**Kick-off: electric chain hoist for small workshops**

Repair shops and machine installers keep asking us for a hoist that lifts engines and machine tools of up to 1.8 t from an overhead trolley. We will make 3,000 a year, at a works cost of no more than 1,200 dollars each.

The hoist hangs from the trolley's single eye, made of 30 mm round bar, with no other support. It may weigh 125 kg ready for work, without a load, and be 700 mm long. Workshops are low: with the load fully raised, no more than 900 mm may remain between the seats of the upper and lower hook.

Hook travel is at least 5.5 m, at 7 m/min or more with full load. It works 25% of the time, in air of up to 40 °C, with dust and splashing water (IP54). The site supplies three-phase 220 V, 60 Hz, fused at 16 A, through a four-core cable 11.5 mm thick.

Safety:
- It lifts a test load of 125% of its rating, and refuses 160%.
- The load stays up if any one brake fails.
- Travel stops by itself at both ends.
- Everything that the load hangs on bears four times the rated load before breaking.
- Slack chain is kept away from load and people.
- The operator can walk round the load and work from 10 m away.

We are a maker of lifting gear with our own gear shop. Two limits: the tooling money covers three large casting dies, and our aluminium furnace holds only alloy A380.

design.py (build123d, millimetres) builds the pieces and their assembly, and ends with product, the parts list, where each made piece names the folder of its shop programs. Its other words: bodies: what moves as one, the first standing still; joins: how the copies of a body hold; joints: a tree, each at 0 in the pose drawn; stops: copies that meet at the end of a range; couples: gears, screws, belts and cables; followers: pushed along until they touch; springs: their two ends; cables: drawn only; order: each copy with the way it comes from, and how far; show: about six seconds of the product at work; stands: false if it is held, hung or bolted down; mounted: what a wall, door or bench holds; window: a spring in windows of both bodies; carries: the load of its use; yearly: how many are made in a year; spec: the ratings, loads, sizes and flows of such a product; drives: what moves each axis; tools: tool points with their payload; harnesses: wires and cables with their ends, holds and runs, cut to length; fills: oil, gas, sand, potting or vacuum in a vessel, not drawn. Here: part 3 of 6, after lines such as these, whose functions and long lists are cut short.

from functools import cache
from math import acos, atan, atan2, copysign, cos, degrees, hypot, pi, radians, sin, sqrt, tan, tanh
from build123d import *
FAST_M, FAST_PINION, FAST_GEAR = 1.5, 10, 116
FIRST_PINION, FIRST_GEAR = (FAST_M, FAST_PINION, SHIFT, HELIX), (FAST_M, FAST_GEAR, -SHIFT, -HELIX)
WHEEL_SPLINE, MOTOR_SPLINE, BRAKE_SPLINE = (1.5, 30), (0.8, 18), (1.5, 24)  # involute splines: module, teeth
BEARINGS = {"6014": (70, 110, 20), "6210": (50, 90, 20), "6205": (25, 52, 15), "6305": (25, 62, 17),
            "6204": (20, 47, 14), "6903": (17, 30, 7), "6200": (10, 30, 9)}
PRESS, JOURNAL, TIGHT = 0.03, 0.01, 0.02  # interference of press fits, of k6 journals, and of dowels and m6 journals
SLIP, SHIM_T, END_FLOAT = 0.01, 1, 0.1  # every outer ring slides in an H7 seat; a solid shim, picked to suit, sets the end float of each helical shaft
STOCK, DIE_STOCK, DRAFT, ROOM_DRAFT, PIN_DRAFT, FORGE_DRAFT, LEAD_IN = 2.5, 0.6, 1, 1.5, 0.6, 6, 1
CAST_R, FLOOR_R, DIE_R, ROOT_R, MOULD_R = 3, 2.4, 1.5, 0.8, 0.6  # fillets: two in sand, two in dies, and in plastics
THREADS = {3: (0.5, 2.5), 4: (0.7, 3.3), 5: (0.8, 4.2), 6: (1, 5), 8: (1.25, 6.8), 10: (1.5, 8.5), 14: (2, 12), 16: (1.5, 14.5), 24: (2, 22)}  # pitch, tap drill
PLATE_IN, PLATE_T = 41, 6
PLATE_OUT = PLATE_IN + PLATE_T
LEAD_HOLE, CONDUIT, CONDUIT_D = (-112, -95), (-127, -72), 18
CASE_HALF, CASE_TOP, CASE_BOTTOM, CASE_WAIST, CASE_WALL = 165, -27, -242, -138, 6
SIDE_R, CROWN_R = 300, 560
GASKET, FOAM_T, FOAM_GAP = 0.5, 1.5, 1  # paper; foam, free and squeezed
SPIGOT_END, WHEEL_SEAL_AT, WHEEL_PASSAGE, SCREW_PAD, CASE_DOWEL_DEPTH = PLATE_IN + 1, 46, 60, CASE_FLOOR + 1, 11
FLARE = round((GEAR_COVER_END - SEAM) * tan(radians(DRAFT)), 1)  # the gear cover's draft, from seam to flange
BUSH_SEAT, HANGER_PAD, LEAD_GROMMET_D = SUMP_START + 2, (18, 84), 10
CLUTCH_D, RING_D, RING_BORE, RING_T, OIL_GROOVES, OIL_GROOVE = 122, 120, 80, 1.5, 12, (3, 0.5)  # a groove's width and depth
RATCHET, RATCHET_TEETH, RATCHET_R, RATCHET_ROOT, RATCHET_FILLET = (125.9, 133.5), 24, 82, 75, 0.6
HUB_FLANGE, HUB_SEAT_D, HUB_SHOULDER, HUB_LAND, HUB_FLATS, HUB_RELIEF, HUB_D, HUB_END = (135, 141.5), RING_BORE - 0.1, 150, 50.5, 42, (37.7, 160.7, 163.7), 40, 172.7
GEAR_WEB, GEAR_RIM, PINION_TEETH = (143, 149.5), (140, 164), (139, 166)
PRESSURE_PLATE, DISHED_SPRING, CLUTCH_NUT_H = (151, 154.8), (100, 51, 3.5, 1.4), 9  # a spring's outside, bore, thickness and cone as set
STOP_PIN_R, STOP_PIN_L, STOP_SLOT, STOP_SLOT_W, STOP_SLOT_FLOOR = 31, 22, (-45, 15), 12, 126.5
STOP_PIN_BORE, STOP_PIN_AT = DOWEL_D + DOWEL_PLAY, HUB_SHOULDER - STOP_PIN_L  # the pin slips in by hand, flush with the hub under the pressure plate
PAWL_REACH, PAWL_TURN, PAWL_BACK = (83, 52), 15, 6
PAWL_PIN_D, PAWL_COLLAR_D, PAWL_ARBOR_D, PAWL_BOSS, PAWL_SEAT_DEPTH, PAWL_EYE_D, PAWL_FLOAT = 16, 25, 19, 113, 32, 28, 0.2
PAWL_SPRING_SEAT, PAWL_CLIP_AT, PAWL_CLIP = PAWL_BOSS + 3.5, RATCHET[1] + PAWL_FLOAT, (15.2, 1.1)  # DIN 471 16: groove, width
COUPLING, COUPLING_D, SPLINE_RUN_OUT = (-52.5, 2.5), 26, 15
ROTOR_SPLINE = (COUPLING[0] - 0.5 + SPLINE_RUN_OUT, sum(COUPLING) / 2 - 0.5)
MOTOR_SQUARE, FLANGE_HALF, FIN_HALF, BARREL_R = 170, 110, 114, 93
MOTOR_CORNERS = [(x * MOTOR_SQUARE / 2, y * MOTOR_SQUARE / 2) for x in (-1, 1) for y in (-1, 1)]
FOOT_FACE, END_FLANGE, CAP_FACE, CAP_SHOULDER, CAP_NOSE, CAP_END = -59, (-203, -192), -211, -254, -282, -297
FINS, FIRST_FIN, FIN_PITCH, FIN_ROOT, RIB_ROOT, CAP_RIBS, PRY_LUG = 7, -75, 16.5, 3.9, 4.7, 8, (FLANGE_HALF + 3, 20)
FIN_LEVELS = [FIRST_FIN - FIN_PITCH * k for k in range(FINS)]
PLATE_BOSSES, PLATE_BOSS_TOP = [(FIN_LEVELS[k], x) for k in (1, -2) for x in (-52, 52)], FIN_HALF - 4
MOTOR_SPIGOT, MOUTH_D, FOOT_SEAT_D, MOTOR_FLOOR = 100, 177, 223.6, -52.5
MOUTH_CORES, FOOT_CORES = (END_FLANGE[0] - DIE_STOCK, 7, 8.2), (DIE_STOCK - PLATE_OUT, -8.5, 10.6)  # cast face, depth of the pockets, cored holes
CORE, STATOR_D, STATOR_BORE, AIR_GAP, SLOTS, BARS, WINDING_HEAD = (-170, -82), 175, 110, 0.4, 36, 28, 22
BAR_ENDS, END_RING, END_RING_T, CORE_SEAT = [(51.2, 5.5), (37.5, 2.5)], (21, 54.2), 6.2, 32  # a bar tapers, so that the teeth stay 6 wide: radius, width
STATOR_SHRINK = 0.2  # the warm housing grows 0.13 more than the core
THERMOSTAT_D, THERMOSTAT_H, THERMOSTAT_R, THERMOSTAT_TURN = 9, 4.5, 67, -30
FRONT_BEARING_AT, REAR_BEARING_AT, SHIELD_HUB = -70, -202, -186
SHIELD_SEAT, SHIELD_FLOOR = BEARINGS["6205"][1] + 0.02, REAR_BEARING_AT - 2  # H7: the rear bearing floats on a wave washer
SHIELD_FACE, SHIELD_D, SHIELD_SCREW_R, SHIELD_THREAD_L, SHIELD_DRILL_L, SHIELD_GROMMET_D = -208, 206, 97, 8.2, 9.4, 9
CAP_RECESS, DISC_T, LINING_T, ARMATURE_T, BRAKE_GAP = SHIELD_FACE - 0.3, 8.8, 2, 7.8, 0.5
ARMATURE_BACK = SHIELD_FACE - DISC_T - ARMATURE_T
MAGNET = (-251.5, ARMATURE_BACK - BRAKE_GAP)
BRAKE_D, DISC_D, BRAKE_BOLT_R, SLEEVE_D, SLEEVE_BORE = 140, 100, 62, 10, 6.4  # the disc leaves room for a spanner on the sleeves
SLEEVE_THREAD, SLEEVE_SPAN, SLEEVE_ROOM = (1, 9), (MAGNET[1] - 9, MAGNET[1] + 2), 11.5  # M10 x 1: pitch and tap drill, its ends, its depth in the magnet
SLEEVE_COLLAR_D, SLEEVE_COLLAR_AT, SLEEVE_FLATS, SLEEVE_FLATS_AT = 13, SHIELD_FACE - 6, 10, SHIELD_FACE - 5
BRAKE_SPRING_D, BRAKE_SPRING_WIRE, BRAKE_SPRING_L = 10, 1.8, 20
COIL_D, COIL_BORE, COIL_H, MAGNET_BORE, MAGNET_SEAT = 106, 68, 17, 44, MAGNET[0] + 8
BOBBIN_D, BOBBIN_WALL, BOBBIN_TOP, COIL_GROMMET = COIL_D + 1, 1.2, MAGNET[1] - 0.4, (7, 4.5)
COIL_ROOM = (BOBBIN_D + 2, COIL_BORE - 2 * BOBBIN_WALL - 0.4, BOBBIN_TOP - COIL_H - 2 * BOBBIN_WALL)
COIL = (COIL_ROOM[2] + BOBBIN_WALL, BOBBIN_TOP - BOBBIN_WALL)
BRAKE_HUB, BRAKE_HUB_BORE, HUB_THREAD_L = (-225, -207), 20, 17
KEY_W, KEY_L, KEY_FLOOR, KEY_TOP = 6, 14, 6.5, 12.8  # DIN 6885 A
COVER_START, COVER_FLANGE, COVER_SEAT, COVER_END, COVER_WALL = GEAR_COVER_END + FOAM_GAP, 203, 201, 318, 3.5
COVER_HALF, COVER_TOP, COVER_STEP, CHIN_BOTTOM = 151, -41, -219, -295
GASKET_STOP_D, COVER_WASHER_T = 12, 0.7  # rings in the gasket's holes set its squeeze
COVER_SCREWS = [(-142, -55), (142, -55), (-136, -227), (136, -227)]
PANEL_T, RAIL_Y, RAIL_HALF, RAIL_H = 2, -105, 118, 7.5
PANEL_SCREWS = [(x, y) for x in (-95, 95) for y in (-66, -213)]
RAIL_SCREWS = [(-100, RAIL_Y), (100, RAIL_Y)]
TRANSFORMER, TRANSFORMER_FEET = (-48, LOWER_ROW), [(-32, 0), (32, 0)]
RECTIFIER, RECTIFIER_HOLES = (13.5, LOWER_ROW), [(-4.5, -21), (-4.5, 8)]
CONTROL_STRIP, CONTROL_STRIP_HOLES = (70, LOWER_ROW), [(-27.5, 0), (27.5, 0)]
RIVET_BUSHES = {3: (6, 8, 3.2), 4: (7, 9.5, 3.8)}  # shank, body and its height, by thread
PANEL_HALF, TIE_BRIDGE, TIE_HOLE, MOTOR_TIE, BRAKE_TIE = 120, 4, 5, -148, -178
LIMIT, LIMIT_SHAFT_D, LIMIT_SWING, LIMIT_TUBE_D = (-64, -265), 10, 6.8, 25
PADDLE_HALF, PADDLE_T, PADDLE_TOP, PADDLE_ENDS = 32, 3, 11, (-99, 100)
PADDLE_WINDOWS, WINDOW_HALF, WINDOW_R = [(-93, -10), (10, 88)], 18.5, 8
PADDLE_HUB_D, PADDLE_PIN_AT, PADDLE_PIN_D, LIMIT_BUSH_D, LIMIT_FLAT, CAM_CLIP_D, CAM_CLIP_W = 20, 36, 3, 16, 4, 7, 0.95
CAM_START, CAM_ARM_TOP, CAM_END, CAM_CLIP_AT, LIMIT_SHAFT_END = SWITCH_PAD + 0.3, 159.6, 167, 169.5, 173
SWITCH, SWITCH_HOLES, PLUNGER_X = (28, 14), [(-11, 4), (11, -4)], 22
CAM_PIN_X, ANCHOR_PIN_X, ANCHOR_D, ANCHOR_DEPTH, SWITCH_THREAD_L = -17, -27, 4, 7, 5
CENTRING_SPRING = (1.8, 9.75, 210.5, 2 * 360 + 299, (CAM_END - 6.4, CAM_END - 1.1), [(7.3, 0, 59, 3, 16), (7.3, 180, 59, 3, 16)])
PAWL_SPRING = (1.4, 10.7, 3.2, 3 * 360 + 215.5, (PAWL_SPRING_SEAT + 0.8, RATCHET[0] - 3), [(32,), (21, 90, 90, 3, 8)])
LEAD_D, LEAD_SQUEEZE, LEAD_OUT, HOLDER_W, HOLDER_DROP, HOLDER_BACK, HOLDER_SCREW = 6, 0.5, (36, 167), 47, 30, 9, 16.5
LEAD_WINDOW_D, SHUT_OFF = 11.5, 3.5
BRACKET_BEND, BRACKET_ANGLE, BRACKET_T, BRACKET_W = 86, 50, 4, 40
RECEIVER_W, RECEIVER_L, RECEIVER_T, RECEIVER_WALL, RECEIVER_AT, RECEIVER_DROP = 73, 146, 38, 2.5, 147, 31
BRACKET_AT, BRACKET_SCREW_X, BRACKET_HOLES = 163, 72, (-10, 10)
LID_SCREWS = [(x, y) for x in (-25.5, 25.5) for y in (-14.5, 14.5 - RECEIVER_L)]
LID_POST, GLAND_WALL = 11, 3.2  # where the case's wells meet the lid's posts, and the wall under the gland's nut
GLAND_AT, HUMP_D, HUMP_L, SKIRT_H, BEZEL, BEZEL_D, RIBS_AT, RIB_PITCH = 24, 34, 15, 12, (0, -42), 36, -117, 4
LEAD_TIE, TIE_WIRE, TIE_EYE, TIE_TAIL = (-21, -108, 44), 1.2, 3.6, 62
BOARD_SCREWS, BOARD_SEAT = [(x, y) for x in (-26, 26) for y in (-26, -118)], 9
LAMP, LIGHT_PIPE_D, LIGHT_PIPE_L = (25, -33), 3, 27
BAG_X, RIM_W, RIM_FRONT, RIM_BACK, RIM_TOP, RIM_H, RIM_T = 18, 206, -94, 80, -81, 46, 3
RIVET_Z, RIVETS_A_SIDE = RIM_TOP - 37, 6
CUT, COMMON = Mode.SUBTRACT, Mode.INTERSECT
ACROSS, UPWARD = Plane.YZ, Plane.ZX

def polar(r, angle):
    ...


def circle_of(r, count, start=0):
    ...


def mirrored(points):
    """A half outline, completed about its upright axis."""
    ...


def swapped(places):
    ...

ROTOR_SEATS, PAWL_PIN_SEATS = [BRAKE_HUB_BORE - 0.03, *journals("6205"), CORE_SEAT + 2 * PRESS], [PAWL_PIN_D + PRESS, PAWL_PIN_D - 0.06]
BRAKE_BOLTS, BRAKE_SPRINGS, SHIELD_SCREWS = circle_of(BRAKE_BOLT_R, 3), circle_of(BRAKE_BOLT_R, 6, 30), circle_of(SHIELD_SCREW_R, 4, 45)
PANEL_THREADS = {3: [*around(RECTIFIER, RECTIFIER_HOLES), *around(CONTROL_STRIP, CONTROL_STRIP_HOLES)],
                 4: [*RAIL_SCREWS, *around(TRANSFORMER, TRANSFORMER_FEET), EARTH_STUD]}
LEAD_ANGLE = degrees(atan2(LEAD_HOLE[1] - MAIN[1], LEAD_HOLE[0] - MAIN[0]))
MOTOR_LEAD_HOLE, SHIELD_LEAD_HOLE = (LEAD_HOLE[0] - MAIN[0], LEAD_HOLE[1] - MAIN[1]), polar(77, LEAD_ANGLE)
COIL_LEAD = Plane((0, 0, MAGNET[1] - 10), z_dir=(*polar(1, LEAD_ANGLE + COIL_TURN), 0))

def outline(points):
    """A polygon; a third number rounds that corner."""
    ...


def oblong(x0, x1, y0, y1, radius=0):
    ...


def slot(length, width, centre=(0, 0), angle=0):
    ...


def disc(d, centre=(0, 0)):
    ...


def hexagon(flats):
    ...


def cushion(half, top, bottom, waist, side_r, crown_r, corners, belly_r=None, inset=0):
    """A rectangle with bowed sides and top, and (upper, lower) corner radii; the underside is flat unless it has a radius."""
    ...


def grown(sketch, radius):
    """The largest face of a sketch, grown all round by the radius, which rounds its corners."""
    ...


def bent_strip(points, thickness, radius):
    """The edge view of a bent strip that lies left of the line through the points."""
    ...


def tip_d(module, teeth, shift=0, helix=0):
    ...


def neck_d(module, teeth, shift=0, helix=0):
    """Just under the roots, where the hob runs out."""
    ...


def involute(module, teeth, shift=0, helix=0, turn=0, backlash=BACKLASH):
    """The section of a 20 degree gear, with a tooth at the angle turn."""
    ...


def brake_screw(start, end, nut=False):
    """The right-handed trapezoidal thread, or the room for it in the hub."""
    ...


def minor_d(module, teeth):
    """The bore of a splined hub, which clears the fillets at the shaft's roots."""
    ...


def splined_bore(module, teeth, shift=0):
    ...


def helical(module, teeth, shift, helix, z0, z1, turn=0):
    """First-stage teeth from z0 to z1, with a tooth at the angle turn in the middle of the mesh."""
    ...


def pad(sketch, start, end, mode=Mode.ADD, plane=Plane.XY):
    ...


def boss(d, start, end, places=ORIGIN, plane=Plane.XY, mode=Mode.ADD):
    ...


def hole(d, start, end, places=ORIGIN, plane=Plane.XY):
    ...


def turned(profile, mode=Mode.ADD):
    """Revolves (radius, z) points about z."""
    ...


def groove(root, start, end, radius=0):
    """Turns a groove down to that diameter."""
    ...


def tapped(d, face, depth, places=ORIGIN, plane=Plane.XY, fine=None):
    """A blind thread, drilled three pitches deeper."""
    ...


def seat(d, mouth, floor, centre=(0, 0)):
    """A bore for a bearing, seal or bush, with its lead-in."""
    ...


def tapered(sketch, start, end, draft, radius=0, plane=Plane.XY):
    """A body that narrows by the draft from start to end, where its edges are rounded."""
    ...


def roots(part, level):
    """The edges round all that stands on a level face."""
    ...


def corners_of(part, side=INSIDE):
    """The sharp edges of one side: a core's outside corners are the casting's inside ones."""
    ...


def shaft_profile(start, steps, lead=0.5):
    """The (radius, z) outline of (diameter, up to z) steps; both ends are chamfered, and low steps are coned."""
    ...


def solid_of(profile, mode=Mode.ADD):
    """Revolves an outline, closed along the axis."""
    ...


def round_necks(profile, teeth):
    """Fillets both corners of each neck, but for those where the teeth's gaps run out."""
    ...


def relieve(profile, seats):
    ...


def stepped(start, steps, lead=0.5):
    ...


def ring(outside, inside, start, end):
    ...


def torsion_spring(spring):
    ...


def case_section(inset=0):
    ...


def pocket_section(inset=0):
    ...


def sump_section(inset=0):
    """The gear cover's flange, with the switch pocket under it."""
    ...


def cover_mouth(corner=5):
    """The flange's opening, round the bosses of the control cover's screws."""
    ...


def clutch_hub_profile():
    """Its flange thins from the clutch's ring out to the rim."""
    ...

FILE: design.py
def make_clutch_hub():
    """The load screws it against the ratchet; the intermediate gear slips on it under overload."""
    with BuildPart() as part:
        solid_of(clutch_hub_profile())
        relieve(clutch_hub_profile(), [HUB_SEAT_D])
        groove(*HUB_RELIEF)
        for side in (-1, 1):
            pad(oblong(side * HUB_FLATS / 2, side * HUB_D, -15, 15), HUB_SHOULDER, HUB_END, CUT)
        hole(STOP_PIN_BORE, HUB_FLANGE[0], HUB_SHOULDER, [(STOP_PIN_R, 0)])
        add(brake_screw(HUB_FLANGE[0], HUB_END, nut=True), mode=CUT)
    return part.part


def web_recesses():
    """From each face of the intermediate gear's rim in to its bore."""
    return [[(84, rim), (83, web, 2), (RING_BORE / 2, web)] for rim, web in zip(GEAR_RIM, GEAR_WEB)]


def make_intermediate_gear():
    near, far = web_recesses()
    with BuildPart() as part:
        add(helical(*FIRST_GEAR, *GEAR_RIM, turn=180 / FAST_GEAR))
        solid_of([(80, GEAR_RIM[0] - 1), *near, *far[::-1], (80, GEAR_RIM[1] + 1)], CUT)
    return part.part


def make_pressure_plate():
    with BuildPart() as part:
        boss(CLUTCH_D, *PRESSURE_PLATE)
        with BuildSketch(Plane.XY.offset(PRESSURE_PLATE[0])):
            Circle(HUB_LAND / 2 + 0.15)
            Rectangle(HUB_FLATS + 0.3, 2 * HUB_D, mode=COMMON)
        extrude(amount=PRESSURE_PLATE[1] - PRESSURE_PLATE[0], mode=CUT)
    return part.part


def make_pawl():
    tip_x, tip_y = RATCHET_ROOT - PAWL_REACH[0] + 0.05, 0.05 - PAWL_REACH[1]
    with BuildPart() as part:
        pad(outline([(tip_x, tip_y, RATCHET_FILLET), (3, tip_y, 2), (PAWL_BACK, -36, 10), (PAWL_BACK, 0), (-9, 0), (-2.3, -30, 10)]), *RATCHET)
        boss(PAWL_EYE_D, *RATCHET)
        hole(PAWL_PIN_D, *RATCHET)
    return part.part


def pawl_pin_profile():
    shank, journal = PAWL_PIN_SEATS
    return shaft_profile(PAWL_BOSS - PAWL_SEAT_DEPTH + 3, [
        (shank, PAWL_BOSS), (PAWL_COLLAR_D, PAWL_SPRING_SEAT), (PAWL_ARBOR_D, RATCHET[0] - PAWL_FLOAT), (journal, PAWL_CLIP_AT + 3.3)])


def make_pawl_pin():
    """Pressed in until its collar meets the boss; the spring then goes over its arbor, and the pawl between shoulder and circlip."""
    with BuildPart() as part:
        solid_of(pawl_pin_profile())
        relieve(pawl_pin_profile(), [*PAWL_PIN_SEATS, PAWL_ARBOR_D])
        groove(PAWL_CLIP[0], PAWL_CLIP_AT, PAWL_CLIP_AT + PAWL_CLIP[1])
    return part.part


def make_pawl_spring():
    """One leg lies under the screw's boss beside it, the other hooks over the pawl's back."""
    return torsion_spring(PAWL_SPRING)


# ---------------------------------------------------------------- motor and brake


def motor_flange(inset=0):
    return cushion(FLANGE_HALF, FLANGE_HALF, -FLANGE_HALF, 0, 340, 340, (24, 24), 340, inset)


def housing_hollow():
    """The die's core, with stock in the seats of stator and bearing"""
    seat_r, floor = BEARINGS["6205"][1] / 2, FRONT_BEARING_AT + BEARINGS["6205"][2] - DIE_STOCK
    with BuildPart() as part:
        solid_of([(STATOR_D / 2 + 0.1, END_FLANGE[0] - DIE_STOCK), (STATOR_D / 2 - 1.5, MOTOR_FLOOR, 1), (seat_r + 6, MOTOR_FLOOR, 1),
                  (seat_r + 5, FRONT_BEARING_AT - 1, 1), (seat_r - 0.3, FRONT_BEARING_AT - 1), (seat_r - 0.9, floor, ROOT_R), (seat_r - 4, floor),
                  (seat_r - 4.3, MOTOR_FLOOR + 2)])
    return part.part


def flange_cores(face, depth, pin_d, bosses=()):
    """Pockets that thin a flange from its joint face, and pins for its screw holes"""
    with BuildSketch() as sketch:
        add(motor_flange(5.5))
        add(outline([(5.5, 0), (145.5, -140), (145.5, 140)]), mode=COMMON)
        add([disc(2 * BARREL_R + 2).rotate(Axis.Z, 180), *[disc(21, place) for place in MOTOR_CORNERS], *[disc(14, place) for place in bosses]], mode=CUT)
    pocket = tapered(grown(sketch.sketch, DIE_R), face, face + depth, 3, ROOT_R)
    return [*[pocket.rotate(Axis.Z, 90 * k) for k in range(4)], *[tapered(disc(pin_d, place), face, face + depth + copysign(2.5, depth), DRAFT, 1) for place in MOTOR_CORNERS],
            *[tapered(disc(3, place), face, face + depth + 1, DRAFT, ROOT_R) for place in bosses]]


def rib_section(root, start, end):
    """The (radius, across) outline of a drafted fin or rib that is so thick on the barrel."""
    return swapped(mirrored([(root / 2 - (r - BARREL_R) * tan(radians(ROOM_DRAFT)), r) for r in (start, end)]))


def root_blend(root):
    """The fillets on both sides of its root."""
    half, sunk = root / 2, 0.05
    return swapped(mirrored([(half + 2, BARREL_R - 1), (half + 2, BARREL_R - 3 * sunk), (half - sunk, BARREL_R - sunk, DIE_R), (half - 3 * sunk, BARREL_R + 2)]))


def crossing_blend():
    """The four fillets where a fin crosses the side rib."""
    rib, fin, sunk = RIB_ROOT / 2, FIN_ROOT / 2, 0.1
    corner = [(rib + 2, fin - 2 * sunk), (rib - sunk, fin - sunk, 1), (rib - 2 * sunk, fin + 2)]
    side = [*[(x, -y, *radius) for x, y, *radius in corner[::-1]], *corner]
    return tapered(outline(mirrored(side)), BARREL_R - 0.5, FIN_HALF - 1.2, ROOM_DRAFT, plane=ACROSS)


def fin_span(inset=0):
    return outline(swapped(mirrored([(63 - inset, 63), (53 - inset, 140)])))


def cooling_fin():
    """One side of a bowed square, which is notched at the corners for the screws."""
    with BuildSketch() as plan:
        add(fin_span())
        add(Pos(FIN_HALF - 230, 0) * Rot(0, 0, 180) * disc(460), mode=COMMON)
        fillet(plan.sketch.vertices().group_by(Axis.X)[-1], CAST_R)
    with BuildPart() as root:
        turned(root_blend(FIN_ROOT))
        pad(fin_span(1.3), -5, 5, COMMON)
    with BuildPart() as part:
        turned(rib_section(FIN_ROOT, BARREL_R - 30, FIN_HALF + 12))
        pad(plan.sketch, -3, 3, COMMON)
        fillet([edge for face in part.faces().filter_by(GeomType.CONE) for edge in face.edges() if edge.center().length > BARREL_R], 1)
        hole(2 * BARREL_R - 5, -3, 3)
        add(root.part)
    return part.part


def housing_casting():
    """The die's halves form the ends, and four slides the fins."""
    mouth, foot, beyond, fin = END_FLANGE[0] - DIE_STOCK, DIE_STOCK - PLATE_OUT, FIN_HALF + 20, cooling_fin()
    barrel = [(BARREL_R + rise, level + z) for level in reversed(FIN_LEVELS) for z, rise in mirrored([(-1.5, 0), (-1, 0.3)])]
    with BuildPart() as rib:
        for section in (rib_section(RIB_ROOT, BARREL_R - 2, FIN_HALF - 0.5), root_blend(RIB_ROOT)):
            pad(outline(section), END_FLANGE[1] - 1, FOOT_FACE)
        with Locations(*[(0, 0, level) for level in FIN_LEVELS]):
            add(crossing_blend())
    with BuildPart() as part:
        solid_of([(beyond, mouth), (beyond, END_FLANGE[1] - 0.4), (BARREL_R, END_FLANGE[1] + 0.4, 2), *barrel, (BARREL_R, FOOT_FACE - 1.1, 2),
                  (beyond, FOOT_FACE - 0.3), (beyond, foot), (MOTOR_SPIGOT / 2 + 0.7, foot, ROOT_R), (MOTOR_SPIGOT / 2 + 0.4, -SPIGOT_END),
                  (MOTOR_SPIGOT / 2 - 4.5, -SPIGOT_END), (MOTOR_SPIGOT / 2 - 5, foot, ROOT_R)])
        pad(motor_flange(), mouth, -SPIGOT_END, COMMON)
        add([Pos(0, 0, level) * Rot(0, 0, 90 * k) * fin for level in FIN_LEVELS for k in range(4)])
        # The rib along each side, and the bosses for the rating plate
        add([rib.part, Rot(0, 0, 180) * rib.part, *[tapered(disc(8.4, place), 70, PLATE_BOSS_TOP, DRAFT, plane=UPWARD) for place in PLATE_BOSSES]])
        add([housing_hollow(), tapered(disc(60), foot, MOTOR_FLOOR + 2, 20, 1), *flange_cores(*MOUTH_CORES, SHIELD_SCREWS), *flange_cores(*FOOT_CORES)], mode=CUT)
    return part.part


def housing_spigot():
    return [(MOTOR_SPIGOT / 2 - 0.025 - LEAD_IN, -SPIGOT_END), (MOTOR_SPIGOT / 2 - 0.025, -SPIGOT_END - LEAD_IN), (MOTOR_SPIGOT / 2 - 0.025, -PLATE_OUT)]


def stator_seat():
    return [(MOUTH_D / 2 + 0.5, END_FLANGE[0]), (MOUTH_D / 2, END_FLANGE[0] + 0.5), (MOUTH_D / 2, CORE[0] - 4), (STATOR_D / 2, CORE[0] - 1), (STATOR_D / 2, CORE[1])]


def make_motor_housing():
    _, outside, width = BEARINGS["6205"]
    with BuildPart() as part:
        add(housing_casting())
        # Turned faces, spigot and seats
        solid_of([*housing_spigot(), (2 * FLANGE_HALF, -PLATE_OUT), (2 * FLANGE_HALF, END_FLANGE[0])], COMMON)
        solid_of(stator_seat(), CUT)
        seat(outside + SLIP, FRONT_BEARING_AT - 1, FRONT_BEARING_AT + width)
        groove(FOOT_SEAT_D, FOOT_FACE - 3, FOOT_FACE)
        hole(3, PLATE_BOSS_TOP - 8, FIN_HALF, PLATE_BOSSES, UPWARD)
        hole(CONDUIT_D, MOTOR_FLOOR - 2.4, -PLATE_OUT, [MOTOR_LEAD_HOLE])
        hole(11, FOOT_FACE, -PLATE_OUT, MOTOR_CORNERS)
        hole(10, *END_FLANGE, MOTOR_CORNERS)
        hole(4, END_FLANGE[0], END_FLANGE[0] + SHIELD_THREAD_L, SHIELD_SCREWS)
        hole(THREADS[4][1], END_FLANGE[0], END_FLANGE[0] + SHIELD_DRILL_L, SHIELD_SCREWS)
    return part.part

def cap_hollow(wall=3.5):
    with BuildPart() as part:
        solid_of([(SHIELD_D / 2 - 0.4, END_FLANGE[0] + DIE_STOCK), (SHIELD_D / 2 - 0.7, CAP_RECESS + DIE_STOCK, 1), (88, CAP_RECESS + DIE_STOCK),
                  (87.5, CAP_FACE - 6), (81 - wall, CAP_SHOULDER + 3, 2), (58 - wall, CAP_SHOULDER - 3, 4), (53.5 - wall, CAP_NOSE + wall, 2),
                  (26 - wall, CAP_NOSE, 4), (23.5 - wall, CAP_END + wall, 2)])
    return part.part


def cap_casting():
    joint, (reach, width) = END_FLANGE[0] + DIE_STOCK, PRY_LUG
    with BuildPart() as rib:
        loft([Plane.XY.offset(z) * oblong(30, r, -half, half) for z, r, half in ((CAP_SHOULDER + 4, 78, 2.6), (CAP_NOSE, 60.5, 1.8))])
        fillet([edge for edge in rib.edges() if edge.center().X > 31 and edge.center().Z < CAP_SHOULDER], 1.2)
    with BuildPart() as part:
        solid_of([(BARREL_R + 4, CAP_FACE + 0.2), (BARREL_R, CAP_FACE - 0.2, 2), (80, CAP_SHOULDER, 4), (58, CAP_SHOULDER - 6, 4), (53, CAP_NOSE, 5),
                  (26, CAP_NOSE - 3, 2), (23, CAP_END, 4)])
        with PolarLocations(0, CAP_RIBS):
            add(rib.part)
        fillet(corners_of(part), DIE_R)
        add(tapered(motor_flange(), joint, CAP_FACE, ROOM_DRAFT, 2))
        add(tapered(oblong(-reach, reach, -width / 2, width / 2, 2), joint, CAP_FACE + 2.2, ROOM_DRAFT, 1))  # a lug on each side, to lever it off
        add(cap_hollow(), mode=CUT)
    return part.part


def make_motor_cap():
    with BuildPart() as part:
        add(cap_casting())
        split(bisect_by=Plane.XY.offset(END_FLANGE[0]), keep=Keep.BOTTOM)
        hole(SHIELD_D, CAP_RECESS, END_FLANGE[0])
        hole(11, CAP_FACE, END_FLANGE[0], MOTOR_CORNERS)
    return part.part


def shield_casting():
    seat_r, face, web, rim = BEARINGS["6205"][1] / 2, SHIELD_FACE - STOCK, SHIELD_FACE + 7, END_FLANGE[0] + 6
    with BuildPart() as part:
        turned([(seat_r - 4 - STOCK, face), (SHIELD_D / 2 + STOCK, face), (SHIELD_D / 2 + 1.5, END_FLANGE[0] + STOCK),
                (MOUTH_D / 2 + 2, END_FLANGE[0] + STOCK, FLOOR_R), (MOUTH_D / 2 + 1.5, rim), (MOUTH_D / 2 - 5, rim), (MOUTH_D / 2 - 6, web, CAST_R),
                (seat_r + 8, web, CAST_R), (seat_r + 7, SHIELD_HUB + STOCK), (seat_r - 3.5, SHIELD_HUB + STOCK)])
    return part.part


def shield_rim():
    spigot, rim = MOUTH_D / 2 - 0.04, END_FLANGE[0] + 6
    return [(spigot - LEAD_IN, rim), (spigot, rim - LEAD_IN), (spigot, END_FLANGE[0]), (SHIELD_D / 2 - 0.05, END_FLANGE[0]), (SHIELD_D / 2 - 0.05, SHIELD_FACE)]


def make_end_shield():
    """Screwed to the housing; its outer face is the brake's fixed face"""
    outside = BEARINGS["6205"][1]
    with BuildPart() as part:
        add(shield_casting())
        solid_of([(shield_rim()[0][0], SHIELD_HUB), *shield_rim()], COMMON)
        seat(SHIELD_SEAT, SHIELD_HUB, SHIELD_FLOOR)
        hole(outside - 8, SHIELD_FACE, SHIELD_HUB)
        hole(6, SHIELD_FACE, SHIELD_HUB, BRAKE_BOLTS)
        hole(SHIELD_GROMMET_D, SHIELD_FACE, SHIELD_HUB, [SHIELD_LEAD_HOLE])
        with Locations(*[Plane((*place, SHIELD_FACE), z_dir=(0, 0, -1)) for place in SHIELD_SCREWS]):
            CounterSinkHole(2.25, 4.5, END_FLANGE[0] - SHIELD_FACE, 90)
    return part.part


def stator_slots(liner=0):
    with BuildSketch() as sketch:
        with PolarLocations(STATOR_BORE / 2, SLOTS):
            add(outline([(1.5 + liner, liner - 2.5), (18 - liner, liner - 3.9), (18 - liner, 3.9 - liner), (1.5 + liner, 2.5 - liner)]))
    return sketch.sketch


def make_stator_core(stock=0):
    with BuildPart() as part:
        with BuildSketch(Plane.XY.offset(CORE[0])):
            Circle((STATOR_D + STATOR_SHRINK) / 2 + stock)
            Circle(STATOR_BORE / 2, mode=CUT)
            add(stator_slots(), mode=CUT)
            with PolarLocations(STATOR_BORE / 2, SLOTS):
                Rectangle(4, 2.8, mode=CUT)
            with PolarLocations(STATOR_D / 2, 1, LEAD_ANGLE):  # way of the brake's leads
                Rectangle(7, 8, mode=CUT)
        extrude(amount=CORE[1] - CORE[0])
    return part.part


def make_stator_winding():
    with BuildPart() as part:
        pad(stator_slots(0.05), CORE[0] - 4, CORE[1] + 4)
        for z0, z1 in ((CORE[0] - WINDING_HEAD, CORE[0] - 3), (CORE[1] + 3, CORE[1] + WINDING_HEAD)):
            far = z0 if z0 < CORE[0] else z1
            turned([(r, z, 8) if z == far else (r, z) for r, z in ((56, z0), (78, z0), (78, z1), (56, z1))])
    return part.part


def make_thermostat():
    with BuildPart() as part:
        solid_of([(THERMOSTAT_D / 2, 0), (THERMOSTAT_D / 2, THERMOSTAT_H, 1)])
    return part.part


def rotor_bars():
    (outer, wide), (inner, narrow) = BAR_ENDS
    with BuildSketch() as bar:
        add([outline([(outer, wide / 2), (inner, narrow / 2), (inner, -narrow / 2), (outer, -wide / 2)]), *[disc(d, (r, 0)) for r, d in BAR_ENDS]])
    with BuildSketch() as sketch:
        with PolarLocations(0, BARS):
            add(bar.sketch)
    return sketch.sketch


def make_rotor_core():
    with BuildPart() as part:  # the bars' skew is left out
        boss(STATOR_BORE - 2 * AIR_GAP, *CORE)
        hole(CORE_SEAT, *CORE)
        pad(rotor_bars(), *CORE, CUT)
    return part.part


def make_rotor_cage():
    inner, outer = END_RING
    with BuildPart() as part:
        pad(rotor_bars(), *CORE)
        for face, height in ((CORE[0], -END_RING_T), (CORE[1], END_RING_T)):
            turned([(inner, face), (outer, face), (outer - 0.5, face + height, 1), (inner + 0.5, face + height, 1)])
    return part.part


def brake_key():
    return slot(KEY_L, KEY_W, (0, sum(BRAKE_HUB) / 2), 90)


def rotor_shaft_profile(blank_d=neck_d):
    (hub_seat, journal, core_seat), width = ROTOR_SEATS, BEARINGS["6205"][2]
    return shaft_profile(BRAKE_HUB[0] + 0.5, [
        (hub_seat, BRAKE_HUB[1]), (journal, REAR_BEARING_AT + width), (31, CORE[0] - 1.5), (core_seat, CORE[1]), (36, CORE[1] + 6),
        (31, FRONT_BEARING_AT), (journal, COUPLING[0] - 0.5), (neck_d(*MOTOR_SPLINE), ROTOR_SPLINE[0]), (blank_d(*MOTOR_SPLINE), ROTOR_SPLINE[1])], 0.3)


def make_rotor_shaft():
    with BuildPart() as part:
        solid_of(rotor_shaft_profile())
        round_necks(rotor_shaft_profile(tip_d), ROTOR_SPLINE)
        relieve(rotor_shaft_profile(), ROTOR_SEATS)
        tapped(8, BRAKE_HUB[0] + 0.5, HUB_THREAD_L)
        pad(involute(*MOTOR_SPLINE), *ROTOR_SPLINE)
        pad(brake_key(), KEY_FLOOR, KEY_TOP, CUT, ACROSS)
    return part.part


def make_brake_hub():
    with BuildPart() as part:
        pad(involute(*BRAKE_SPLINE), *BRAKE_HUB)
        hole(BRAKE_HUB_BORE, *BRAKE_HUB)
        pad(oblong(0, KEY_TOP, -KEY_W / 2, KEY_W / 2), *BRAKE_HUB, CUT)
    return part.part


def make_brake_disc():
    with BuildPart() as part:
        boss(DISC_D, SHIELD_FACE - DISC_T + LINING_T, SHIELD_FACE - LINING_T)
        hole(minor_d(*BRAKE_SPLINE), *BRAKE_HUB)
        pad(splined_bore(*BRAKE_SPLINE), *BRAKE_HUB, CUT)
    return part.part


def make_brake_lining():
    return ring(DISC_D, 76, 0, LINING_T)


def make_armature():
    with BuildPart() as part:
        add(ring(BRAKE_D, MAGNET_BORE, ARMATURE_BACK, ARMATURE_BACK + ARMATURE_T))
        with BuildSketch(Plane.XY.offset(ARMATURE_BACK)):  # notches that slide on the sleeves
            with PolarLocations(BRAKE_BOLT_R + 5, len(BRAKE_BOLTS)):
                SlotCenterToCenter(10, SLEEVE_D + 0.3)
        extrude(amount=ARMATURE_T, mode=CUT)
    return part.part


def make_brake_magnet():
    with BuildPart() as part:
        stepped(MAGNET[0], [(BRAKE_D, MAGNET[1])], 1)
        hole(MAGNET_BORE, *MAGNET)
        add(ring(*COIL_ROOM, MAGNET[1]), mode=CUT)
        hole(BRAKE_SPRING_D + 0.5, ARMATURE_BACK - BRAKE_SPRING_L, MAGNET[1], BRAKE_SPRINGS)
        hole(6.6, *MAGNET, BRAKE_BOLTS)
        tapped(SLEEVE_D, MAGNET[1], -SLEEVE_ROOM, BRAKE_BOLTS, fine=SLEEVE_THREAD)
        hole(11, MAGNET[0], MAGNET_SEAT, BRAKE_BOLTS)
        hole(COIL_GROMMET[0], COIL_D / 2, BRAKE_D / 2, plane=COIL_LEAD)
    return part.part


def bobbin_window():
    """The room between the bobbin's flanges, which open by their draft toward two sides."""
    (start, end), flare = COIL, BOBBIN_D * tan(radians(PIN_DRAFT))
    with BuildPart() as part:
        pad(outline([(0, start), (BOBBIN_D, start - flare), (BOBBIN_D, end + flare), (0, end)]), -BOBBIN_D, BOBBIN_D, plane=Plane.XZ)
        mirror(about=Plane.YZ)
        hole(COIL_BORE, start - flare, end + flare)
    return part.part


def make_coil_bobbin():
    """It insulates the coil from the magnet's core and floor, and from the armature."""
    floor, bore = COIL_ROOM[2], COIL_BORE / 2 - BOBBIN_WALL
    with BuildPart() as part:
        turned([(bore + 0.1, floor), (BOBBIN_D / 2, floor), (BOBBIN_D / 2, BOBBIN_TOP), (bore - 0.1, BOBBIN_TOP)])
        add(bobbin_window(), mode=CUT)
    return part.part


def make_brake_coil():
    return ring(COIL_D, COIL_BORE, *COIL)


def make_coil_potting():
    """Epoxy, poured round the coil and its leads, level with the bobbin."""
    with BuildPart() as part:
        add([ring(COIL_ROOM[0], BOBBIN_D, COIL_ROOM[2], BOBBIN_TOP), ring(COIL_ROOM[0], COIL_D, *COIL)])
        hole(COIL_GROMMET[1], COIL_D / 2 - 1, BRAKE_D / 2, plane=COIL_LEAD)  # the room of both leads
    return part.part


def sleeve_profile():
    return shaft_profile(SLEEVE_SPAN[0], [(SLEEVE_D, SLEEVE_COLLAR_AT), (SLEEVE_COLLAR_D, SHIELD_FACE)])


def make_brake_sleeve():
    """A hollow screw in the magnet, whose hexagon sets the gap and takes up 2 of wear; the brake's screw locks it."""
    with BuildPart() as part:
        solid_of(sleeve_profile())
        hole(SLEEVE_BORE, SLEEVE_SPAN[0], SHIELD_FACE)
        pad(disc(2 * SLEEVE_COLLAR_D) - hexagon(SLEEVE_FLATS), SLEEVE_FLATS_AT, SHIELD_FACE, CUT)
    return part.part


def make_brake_spring():
    return ring(BRAKE_SPRING_D, BRAKE_SPRING_D - 2 * BRAKE_SPRING_WIRE, 0, BRAKE_SPRING_L)


# ---------------------------------------------------------------- control cover and switchgear


def cover_form(inset):
    """The hood over the switchgear with its sloping chin, or the room inside it."""
    start, end = COVER_START, COVER_END - inset

    def hood(z, draft):
        return Plane.XY.offset(z) * cushion(COVER_HALF, COVER_TOP, COVER_STEP, CASE_WAIST + 3, SIDE_R + 60, CROWN_R + 400, (46, 36), inset=inset + draft)

    def chin(z, draft):
        shrink = inset + draft
        return Plane.XY.offset(z) * outline(mirrored([(93 - 0.75 * shrink, CHIN_BOTTOM + shrink), (129 - shrink, -185)]))

    def panel(z, draft):
        return Plane.XY.offset(z) * cushion(126, -67, -202, CASE_WAIST + 3, SIDE_R + 100, CROWN_R, (18, 16), CROWN_R, inset=draft - inset / 3)

    with BuildPart() as lower:
        loft([chin(start, 0), chin(end - 1, 4)])
        split(bisect_by=Plane((0, CHIN_BOTTOM, 253), z_dir=(0, -1, 1.03)).offset(-inset), keep=Keep.BOTTOM)
        fillet([e for e in lower.edges() if e.center().Z > start + 1 and e.center().Y < -186], 13 - inset)
    with BuildPart() as part:
        loft([hood(start, 0), hood(end, 5)])
        fillet(part.edges().group_by(Axis.Z)[-1], 17 - inset)
        add(lower.part)
        fillet([edge for edge in corners_of(part) if abs(edge.center().X) > 100], 5 + inset)
        loft([panel(end - 2.5, 5), panel(end + 0.5, -1)], mode=CUT)
    return part.part


def make_control_cover():
    with BuildPart() as part:
        add([tapered(section, COVER_START, COVER_FLANGE, 2, 3) for section in (case_section(-FLARE), pocket_section())])
        add(cover_form(0))
        fillet(roots(part, COVER_FLANGE), 1.5)
        add(cover_form(COVER_WALL), mode=CUT)
        add([tapered(disc(d, place), *ends, 3, radius) for place in COVER_SCREWS
             for d, *ends, radius in ((11.6, COVER_FLANGE, COVER_SEAT, MOULD_R), (7.1, COVER_SEAT, COVER_START, 0))], mode=CUT)
    return part.part


def make_cover_gasket():
    with BuildPart() as part:
        pad(sump_section(), 0, FOAM_T)
        pad(cover_mouth(), 0, FOAM_T, CUT)
        hole(GASKET_STOP_D, 0, FOAM_T, COVER_SCREWS)
    return part.part


def make_panel():
    with BuildPart() as part:
        pad(outline(mirrored([(104, -222, 4), (PANEL_HALF, -190, 4), (PANEL_HALF, -86, 4), (103, -58, 4)])), 0, PANEL_T)
        hole(TIE_HOLE, 0, PANEL_T, [(TIE_BRIDGE + TIE_HOLE / 2 - PANEL_HALF, y) for y in (MOTOR_TIE, BRAKE_TIE)])
        hole(5.5, 0, PANEL_T, PANEL_SCREWS)
        for d, places in PANEL_THREADS.items():
            hole(RIVET_BUSHES[d][0], 0, PANEL_T, places)
    return part.part


def make_rivet_bush(d):
    """A full thread for the panel; its shank is riveted over flush with the face."""
    shank, body, height = RIVET_BUSHES[d]
    with BuildPart() as part:
        boss(body, -height, 0)
        boss(shank + PRESS, 0, PANEL_T)
        hole(d, -height, PANEL_T)
    return part.part


def make_rail():
    with BuildPart() as part:  # EN 60715, 35 x 7.5
        pad(outline(mirrored([(13.5, 0), (13.5, RAIL_H - 1), (17.5, RAIL_H - 1), (17.5, RAIL_H), (12.5, RAIL_H), (12.5, 1)])), -RAIL_HALF, RAIL_HALF, plane=ACROSS)
        hole(4.5, 0, 1, [(x, 0) for x, _ in RAIL_SCREWS])
    return part.part


def make_rail_unit(width, height, shoulder, depth, poles):
    """Switchgear that clips on the rail, with a row of screw terminals on each shoulder."""
    terminals = [(width * ((k + 0.5) / poles - 0.5), side * (height / 2 - 7)) for k in range(poles) for side in (-1, 1)]
    with BuildPart() as part:
        pad(outline(mirrored([(height / 2, 4.5), (height / 2, shoulder), (height / 2 - 14, shoulder), (height / 2 - 15, depth)])), -width / 2, width / 2, plane=ACROSS)
        pad(outline(mirrored([(16, 0), (16, RAIL_H - 1), (17.5, RAIL_H - 1), (17.5, RAIL_H)])), -width, width, CUT, ACROSS)
        if poles:
            hole(min(width / poles - 2, 7), shoulder - 4, shoulder, terminals)
    return part.part


def make_transformer():
    with BuildPart() as part:
        pad(oblong(-37, 37, -14, 14, 3), 0, 1.5)
        pad(oblong(-27, 27, -14, 14), 1.5, 50)
        pad(oblong(-18, 18, 9, 43, 5), -25, 25, plane=Plane.XZ)
        pad(oblong(-20, 20, -9, 9), 50, 62)
        hole(5, 59, 62, [(x, 0) for x in (-15, -5, 5, 15)])
        hole(4.5, 0, 1.5, TRANSFORMER_FEET)
    return part.part


def make_control_strip():
    with BuildPart() as part:
        pad(oblong(-31.5, 31.5, -10, 10, 2), 0, 5)
        pad(oblong(-23.5, 23.5, -10, 10), 5, 17)
        hole(5, 14, 17, [(7.5 * (k - 2.5), y) for k in range(6) for y in (-5, 5)])
        hole(3.4, 0, 5, CONTROL_STRIP_HOLES)
    return part.part


def make_rectifier_board():
    with BuildPart() as part:
        pad(oblong(-23, 23, -25, 25, 2), 0, 1.6)
        hole(3.2, 0, 1.6, RECTIFIER_HOLES)
    return part.part


# ---------------------------------------------------------------- travel limits


def paddle_path():
    return [(-70, -PADDLE_HALF), (PADDLE_TOP, -PADDLE_HALF), (PADDLE_TOP, PADDLE_HALF), (-70, PADDLE_HALF)]


def paddle_cheek():
    """Its free edge, from the bag's end to the load's. The limit plate meets the slope as the empty hoist leans, and the flat when it hangs upright."""
    return [(PADDLE_ENDS[0], -14, 6), (-62, -38, 10), (-30, -24, 10), (46, -64, 14), (103, -64, 5), (118, -36, 5), (PADDLE_ENDS[1], 2)]


def make_limit_paddle():
    """A channel over both falls; the limit plate lifts one end, and the tail buffer the other."""
    near, far = PADDLE_ENDS
    with BuildPart() as part:
        pad(bent_strip(paddle_path(), PADDLE_T, PADDLE_T), near, far + 20, plane=ACROSS)
        pad(outline([(near, PADDLE_TOP), *paddle_cheek(), (far, PADDLE_TOP)]), -PADDLE_HALF, PADDLE_HALF, COMMON)
        for ends in PADDLE_WINDOWS:
            pad(oblong(-WINDOW_HALF, WINDOW_HALF, *ends, WINDOW_R), 0, PADDLE_TOP, CUT, UPWARD)
        hole(LIMIT_SHAFT_D + 0.2, -PADDLE_HALF, PADDLE_HALF)
    return part.part


def paddle_hub_profile():
    return [(PADDLE_HUB_D / 2, PADDLE_HALF), *shaft_profile(PADDLE_HALF, [(PADDLE_HUB_D, PLATE_IN - 0.5)])[2:]]


def make_paddle_hub():
    with BuildPart() as part:
        solid_of(paddle_hub_profile())
        hole(LIMIT_SHAFT_D, PADDLE_HALF, PLATE_IN)
        hole(PADDLE_PIN_D, -PADDLE_HUB_D, PADDLE_HUB_D, [(PADDLE_PIN_AT, 0)], UPWARD)
    return part.part


def limit_shaft_profile(d=LIMIT_SHAFT_D - 0.08):
    return shaft_profile(-PLATE_OUT - 5, [(d, LIMIT_SHAFT_END)])


def make_limit_shaft():
    with BuildPart() as part:
        solid_of(limit_shaft_profile())
        groove(CAM_CLIP_D, CAM_CLIP_AT, CAM_CLIP_AT + CAM_CLIP_W)  # DIN 6799 7
        pad(oblong(-6, 6, LIMIT_FLAT, 6), CAM_START, LIMIT_SHAFT_END, CUT)
        hole(PADDLE_PIN_D, -10, 10, [(PADDLE_PIN_AT, 0)], UPWARD)
    return part.part


def make_limit_bush():
    with BuildPart() as part:  # ISO 2795
        stepped(-5, [(LIMIT_BUSH_D + 2 * TIGHT, 0), (22, 3)])
        hole(LIMIT_SHAFT_D, -5, 3)
    return part.part


def make_limit_tube():
    return ring(LIMIT_TUBE_D, LIMIT_TUBE_D - 2.4, PLATE_OUT, BUSH_SEAT - 0.2)


def make_limit_cam():
    """Its arm works a switch either way. The centring spring lies on arm and cross rib, with the pin between its legs"""
    with BuildSketch() as bore:
        Circle(LIMIT_SHAFT_D / 2 + 0.08)
        add(oblong(-6, 6, LIMIT_FLAT + 0.12, 6), mode=CUT)
    with BuildPart() as part:
        add(tapered(disc(16.5), CAM_START, CAM_END, DRAFT).rotate(Axis.Z, 45))
        add(tapered(oblong(CAM_PIN_X - 4, PLUNGER_X + 3, -3.05, 3.05, 2), CAM_START, CAM_ARM_TOP, PIN_DRAFT))
        add(tapered(slot(24, 2.4, angle=90), CAM_START, CAM_ARM_TOP, PIN_DRAFT))
        add(tapered(disc(ANCHOR_D, (CAM_PIN_X, 0)), CAM_ARM_TOP, CAM_END, PIN_DRAFT))
        fillet(corners_of(part), MOULD_R)
        for length, middle in ((13, 16.5), (4, -11.7)):
            add(tapered(slot(length, 2.4, (middle, 0)), CAM_ARM_TOP, CAM_START + 2.5, DRAFT, MOULD_R), mode=CUT)
        add(tapered(disc(3.4, (CAM_PIN_X - 0.3, 0)), CAM_START, CAM_ARM_TOP - 1.7, DRAFT, MOULD_R), mode=CUT)
        add([tapered(bore.sketch, end, (CAM_START + CAM_END) / 2, PIN_DRAFT) for end in (CAM_START, CAM_END)], mode=CUT)
    return part.part


def make_centring_spring():
    """Its legs cross, and close on the cam's pin and on the fixed pin beyond it."""
    return torsion_spring(CENTRING_SPRING)


def make_limit_switch():
    with BuildPart() as part:
        pad(oblong(-14, 14, -8, 8, 2), -5, 5)
        hole(3.1, -5, 5, SWITCH_HOLES)
        hole(4.1, -8, 0, [(0, PLUNGER_X - SWITCH[0])], UPWARD)
    return part.part


def make_switch_plunger():
    with BuildPart() as part:
        boss(4, 3 - SWITCH[1], -3, [(0, PLUNGER_X - SWITCH[0])], UPWARD)
        fillet(part.edges().sort_by(Axis.Y)[0], 1.5)
    return part.part


# ---------------------------------------------------------------- radio receiver


def lead_way():
    """Loose through the holder's foot, and tight under the clamp. Its open side flares to the foot, so that the mould's halves shut on a slope."""
    top = HOLDER_DROP + 5
    with BuildPart() as part:
        add(tapered(disc(LEAD_WINDOW_D), 0, top, SHUT_OFF))
        pad(outline([(0.7, 0), (0.3, top), (LEAD_WINDOW_D, top), (LEAD_WINDOW_D, 0)]), -LEAD_WINDOW_D, LEAD_WINDOW_D, CUT, Plane.XZ)
        solid_of([(LEAD_D / 2 + 1.25, 0), (LEAD_D / 2 + 1, HOLDER_DROP - 8, 2), (LEAD_D / 2 + 0.05, HOLDER_DROP - 5, 2), (LEAD_D / 2 - 0.06, top)])
    return part.part


def lead_pockets():
    """They thin the holder's back; the holes take the clamp's screws."""
    pockets = [oblong(side * near, side * far, *ends, 1.5) for side in (-1, 1)
               for near, far, *ends in ((5.5, 20.5, 2.5, HOLDER_DROP - 4.5), (4, 12.5, HOLDER_DROP - 2.5, HOLDER_DROP + 2.5))]
    return [*[tapered(pocket, HOLDER_BACK, 3.2, DRAFT, 0.6, ACROSS) for pocket in pockets],
            *[tapered(disc(2.95, (side * HOLDER_SCREW, HOLDER_DROP)), HOLDER_BACK, 0, PIN_DRAFT, plane=ACROSS) for side in (-1, 1)]]


def make_lead_holder():
    """Under the switch pocket: z down along the lead, x across the body."""
    half = HOLDER_W / 2
    with BuildPart() as part:
        add(tapered(oblong(-15, HOLDER_BACK, -half, half, 2), 0, HOLDER_DROP + 5, PIN_DRAFT))
        pad(outline([(-20, 4), (-0.22, 4, 1), (0.16, HOLDER_DROP + 10), (-20, HOLDER_DROP + 10)]), -half, half, CUT, Plane.XZ)
        add([lead_way(), *lead_pockets()], mode=CUT)
        add([tapered(disc(5.6, (-8, side * HOLDER_SCREW)), 4, 0, DRAFT) for side in (-1, 1)], mode=CUT)
    return part.part


def make_lead_clamp():
    """Screwed home on the holder, its shallow groove squeezes the lead's jacket."""
    with BuildPart() as part:
        pad(outline([(0, -HOLDER_W / 2), (0, HOLDER_W / 2), (-4, HOLDER_W / 2, 1), (-4, 7, 2), (-6.5, 3, 3), (-6.5, -3, 3), (-4, -7, 2), (-4, -HOLDER_W / 2, 1)]),
            HOLDER_DROP - 5, HOLDER_DROP + 5)
        add(tapered(oblong(-HOLDER_W / 2, HOLDER_W / 2, HOLDER_DROP - 5, HOLDER_DROP + 5), 0, -8, DRAFT, plane=ACROSS), mode=COMMON)
        hole(LEAD_D, 0, HOLDER_DROP + 5, [(LEAD_SQUEEZE, 0)])
        add([tapered(disc(3.9, (side * HOLDER_SCREW, HOLDER_DROP)), -4, 0, DRAFT, plane=ACROSS) for side in (-1, 1)], mode=CUT)
    return part.part


def receiver_screws():
    return [(BRACKET_AT - RECEIVER_AT + x - 3, RECEIVER_T / 2) for x in BRACKET_HOLES]


def bracket_path():
    return [(BRACKET_SCREW_X - BRACKET_BEND - 9, 0), (0, 0), polar(RECEIVER_DROP + 10, -BRACKET_ANGLE)]


def make_receiver_bracket():
    """Drawn about the corner of its bend."""
    leg = Plane((0, 0, 0), x_dir=(0, 0, 1), z_dir=(*polar(1, 90 - BRACKET_ANGLE), 0))
    with BuildPart() as part:
        pad(bent_strip(bracket_path(), BRACKET_T, BRACKET_T), -BRACKET_W / 2, BRACKET_W / 2)
        hole(5.5, 0, BRACKET_T, [(z, BRACKET_SCREW_X - BRACKET_BEND) for z in BRACKET_HOLES], UPWARD)
        hole(4.5, 0, BRACKET_T, [(x + RECEIVER_AT - BRACKET_AT, RECEIVER_DROP) for x, _ in receiver_screws()], leg)
    return part.part


def receiver_outline(inset=0):
    return oblong(inset - RECEIVER_W / 2, RECEIVER_W / 2 - inset, inset - RECEIVER_L, -inset, 5 - inset)


def gland_hump(inset=0, start=0):
    return tapered(disc(HUMP_D - 2 * inset, (GLAND_AT, 0)), start - RECEIVER_L, HUMP_L - inset - RECEIVER_L, DRAFT, 5 - inset, UPWARD)


def receiver_hollow():
    floor = RECEIVER_T - RECEIVER_WALL
    with BuildPart() as part:
        add(tapered(receiver_outline(RECEIVER_WALL), 0, floor, DRAFT, 0.8))
        add([tapered(disc(10.5, place), floor, LID_POST, DRAFT) for place in LID_SCREWS], mode=CUT)
        fillet(roots(part, floor), MOULD_R)
        add(gland_hump(RECEIVER_WALL, GLAND_WALL))
        boss(3.2, LID_POST, LID_POST + RECEIVER_WALL, LID_SCREWS)
        boss(LIGHT_PIPE_D + 0.1, floor, RECEIVER_T, [LAMP])
    return part.part


def receiver_ports():
    """The holes of the gland and of the bracket's screws, as (diameter, place, outer face, inward)."""
    return [(16.4, (GLAND_AT, 0), -RECEIVER_L, 1), *[(4.5, place, 0, -1) for place in swapped(receiver_screws())]]


def make_receiver_case():
    """A tub that opens to the back, hanging from y = 0."""
    with BuildPart() as bezel:
        solid_of([(BEZEL_D / 2, 0), (BEZEL_D / 2 - 1, 0.8), (BEZEL_D / 2 - 3, 0.8), (BEZEL_D / 2 - 4, 0.1), (12, 0.1), (9, 1.2, 8)])
    with BuildPart() as part:
        add(tapered(receiver_outline(), 0, RECEIVER_T, DRAFT, 3))
        add(tapered(oblong(-RECEIVER_W / 2 - 0.5, RECEIVER_W / 2 + 0.5, 0.5 - RECEIVER_L, -0.5, 5), 0, SKIRT_H, DRAFT))
        add([gland_hump(), Pos(*BEZEL, RECEIVER_T) * bezel.part])
        add([tapered(slot(8, 2, (RIB_PITCH * (k - 1.5), RIBS_AT), 90), RECEIVER_T, RECEIVER_T + 0.6, 30) for k in range(4)])
        add([tapered(disc(15, place), -1, 0, 70, plane=UPWARD) for place in swapped(receiver_screws())])
        add([receiver_hollow(), *[tapered(disc(6.8, place), RECEIVER_T, LID_POST + RECEIVER_WALL, PIN_DRAFT, 0.3) for place in LID_SCREWS]], mode=CUT)
        add([tapered(disc(d, place), face, face + 5 * inward, DRAFT, plane=UPWARD) for d, place, face, inward in receiver_ports()], mode=CUT)
    return part.part


def make_nut_plate():
    """It takes the bracket's screws inside the case, and spreads their pull over its end wall."""
    with BuildPart() as part:
        pad(oblong(-30, 30, -14, 14, 2), 0, BRACKET_T)
        hole(4, 0, BRACKET_T, [(x, 0) for x, _ in receiver_screws()])
    return part.part


def make_lid_gasket():
    with BuildPart() as part:
        pad(receiver_outline() - receiver_outline(3), 0, FOAM_T)
    return part.part


def make_receiver_lid():
    posts = [*[(place, BOARD_SEAT) for place in BOARD_SCREWS], *[(place, LID_POST + FOAM_GAP) for place in LID_SCREWS]]
    with BuildPart() as part:
        add(tapered(receiver_outline(), 0, -RECEIVER_WALL, DRAFT))
        add([tapered(disc(6, place), 0, top, DRAFT) for place, top in posts])
        fillet(roots(part, 0), MOULD_R)
        add([tapered(disc(2.4, place), top, 0, PIN_DRAFT, MOULD_R) for place, top in posts], mode=CUT)
    return part.part


def make_lead_tie():
    """Drawn tight round the three turns of the lead's hank; its tail stands free."""
    x, y, z = LEAD_TIE
    turns, inside = outline(circle_of(TIE_EYE, 3, 90)), LEAD_D / 2 - 0.1
    with BuildSketch() as section:
        add([grown(turns, LEAD_D / 2 + TIE_WIRE), oblong(3, 8.5, 2, 6.5, 0.8), oblong(8, TIE_TAIL, 3.6, 3.6 + TIE_WIRE)])
        add(grown(turns, inside), mode=CUT)
    with BuildPart() as part:
        pad(Pos(x, z) * section.sketch, -y - 1.25, 1.25 - y, plane=Plane.XZ)
    return part.part


def make_light_pipe():
    with BuildPart() as part:  # it shows the board's lamp outside the case
        solid_of([(LIGHT_PIPE_D / 2, -LIGHT_PIPE_L), (LIGHT_PIPE_D / 2, 0), (2, 0), (1.6, 0.5)])
    return part.part


def make_receiver_board():
    with BuildPart() as part:
        pad(oblong(-31, 31, -123, -21, 2), 0, 1.6)
        hole(3.2, 0, 1.6, BOARD_SCREWS)
    return part.part


# ---------------------------------------------------------------- chain bag


def rim_rivets():
    """Each rivet's place on the rim's outside, its axis outward."""
    steps = [(k + 0.5) / RIVETS_A_SIDE for k in range(RIVETS_A_SIDE)]
    ends = [Plane((RIM_W * (s - 0.5), y, RIVET_Z), z_dir=(0, way, 0)) for y, way in ((RIM_FRONT, -1), (RIM_BACK, 1)) for s in steps]
    sides = [Plane((way * RIM_W / 2, RIM_FRONT + (RIM_BACK - RIM_FRONT) * s, RIVET_Z), z_dir=(way, 0, 0)) for way in (-1, 1) for s in steps]
    return [plane.location for plane in ends + sides]

def rim_path():
    """Round the rim's outside; the ends butt under the strap."""
    return mirrored([(0.25, RIM_FRONT), (RIM_W / 2, RIM_FRONT), (RIM_W / 2, RIM_BACK)])
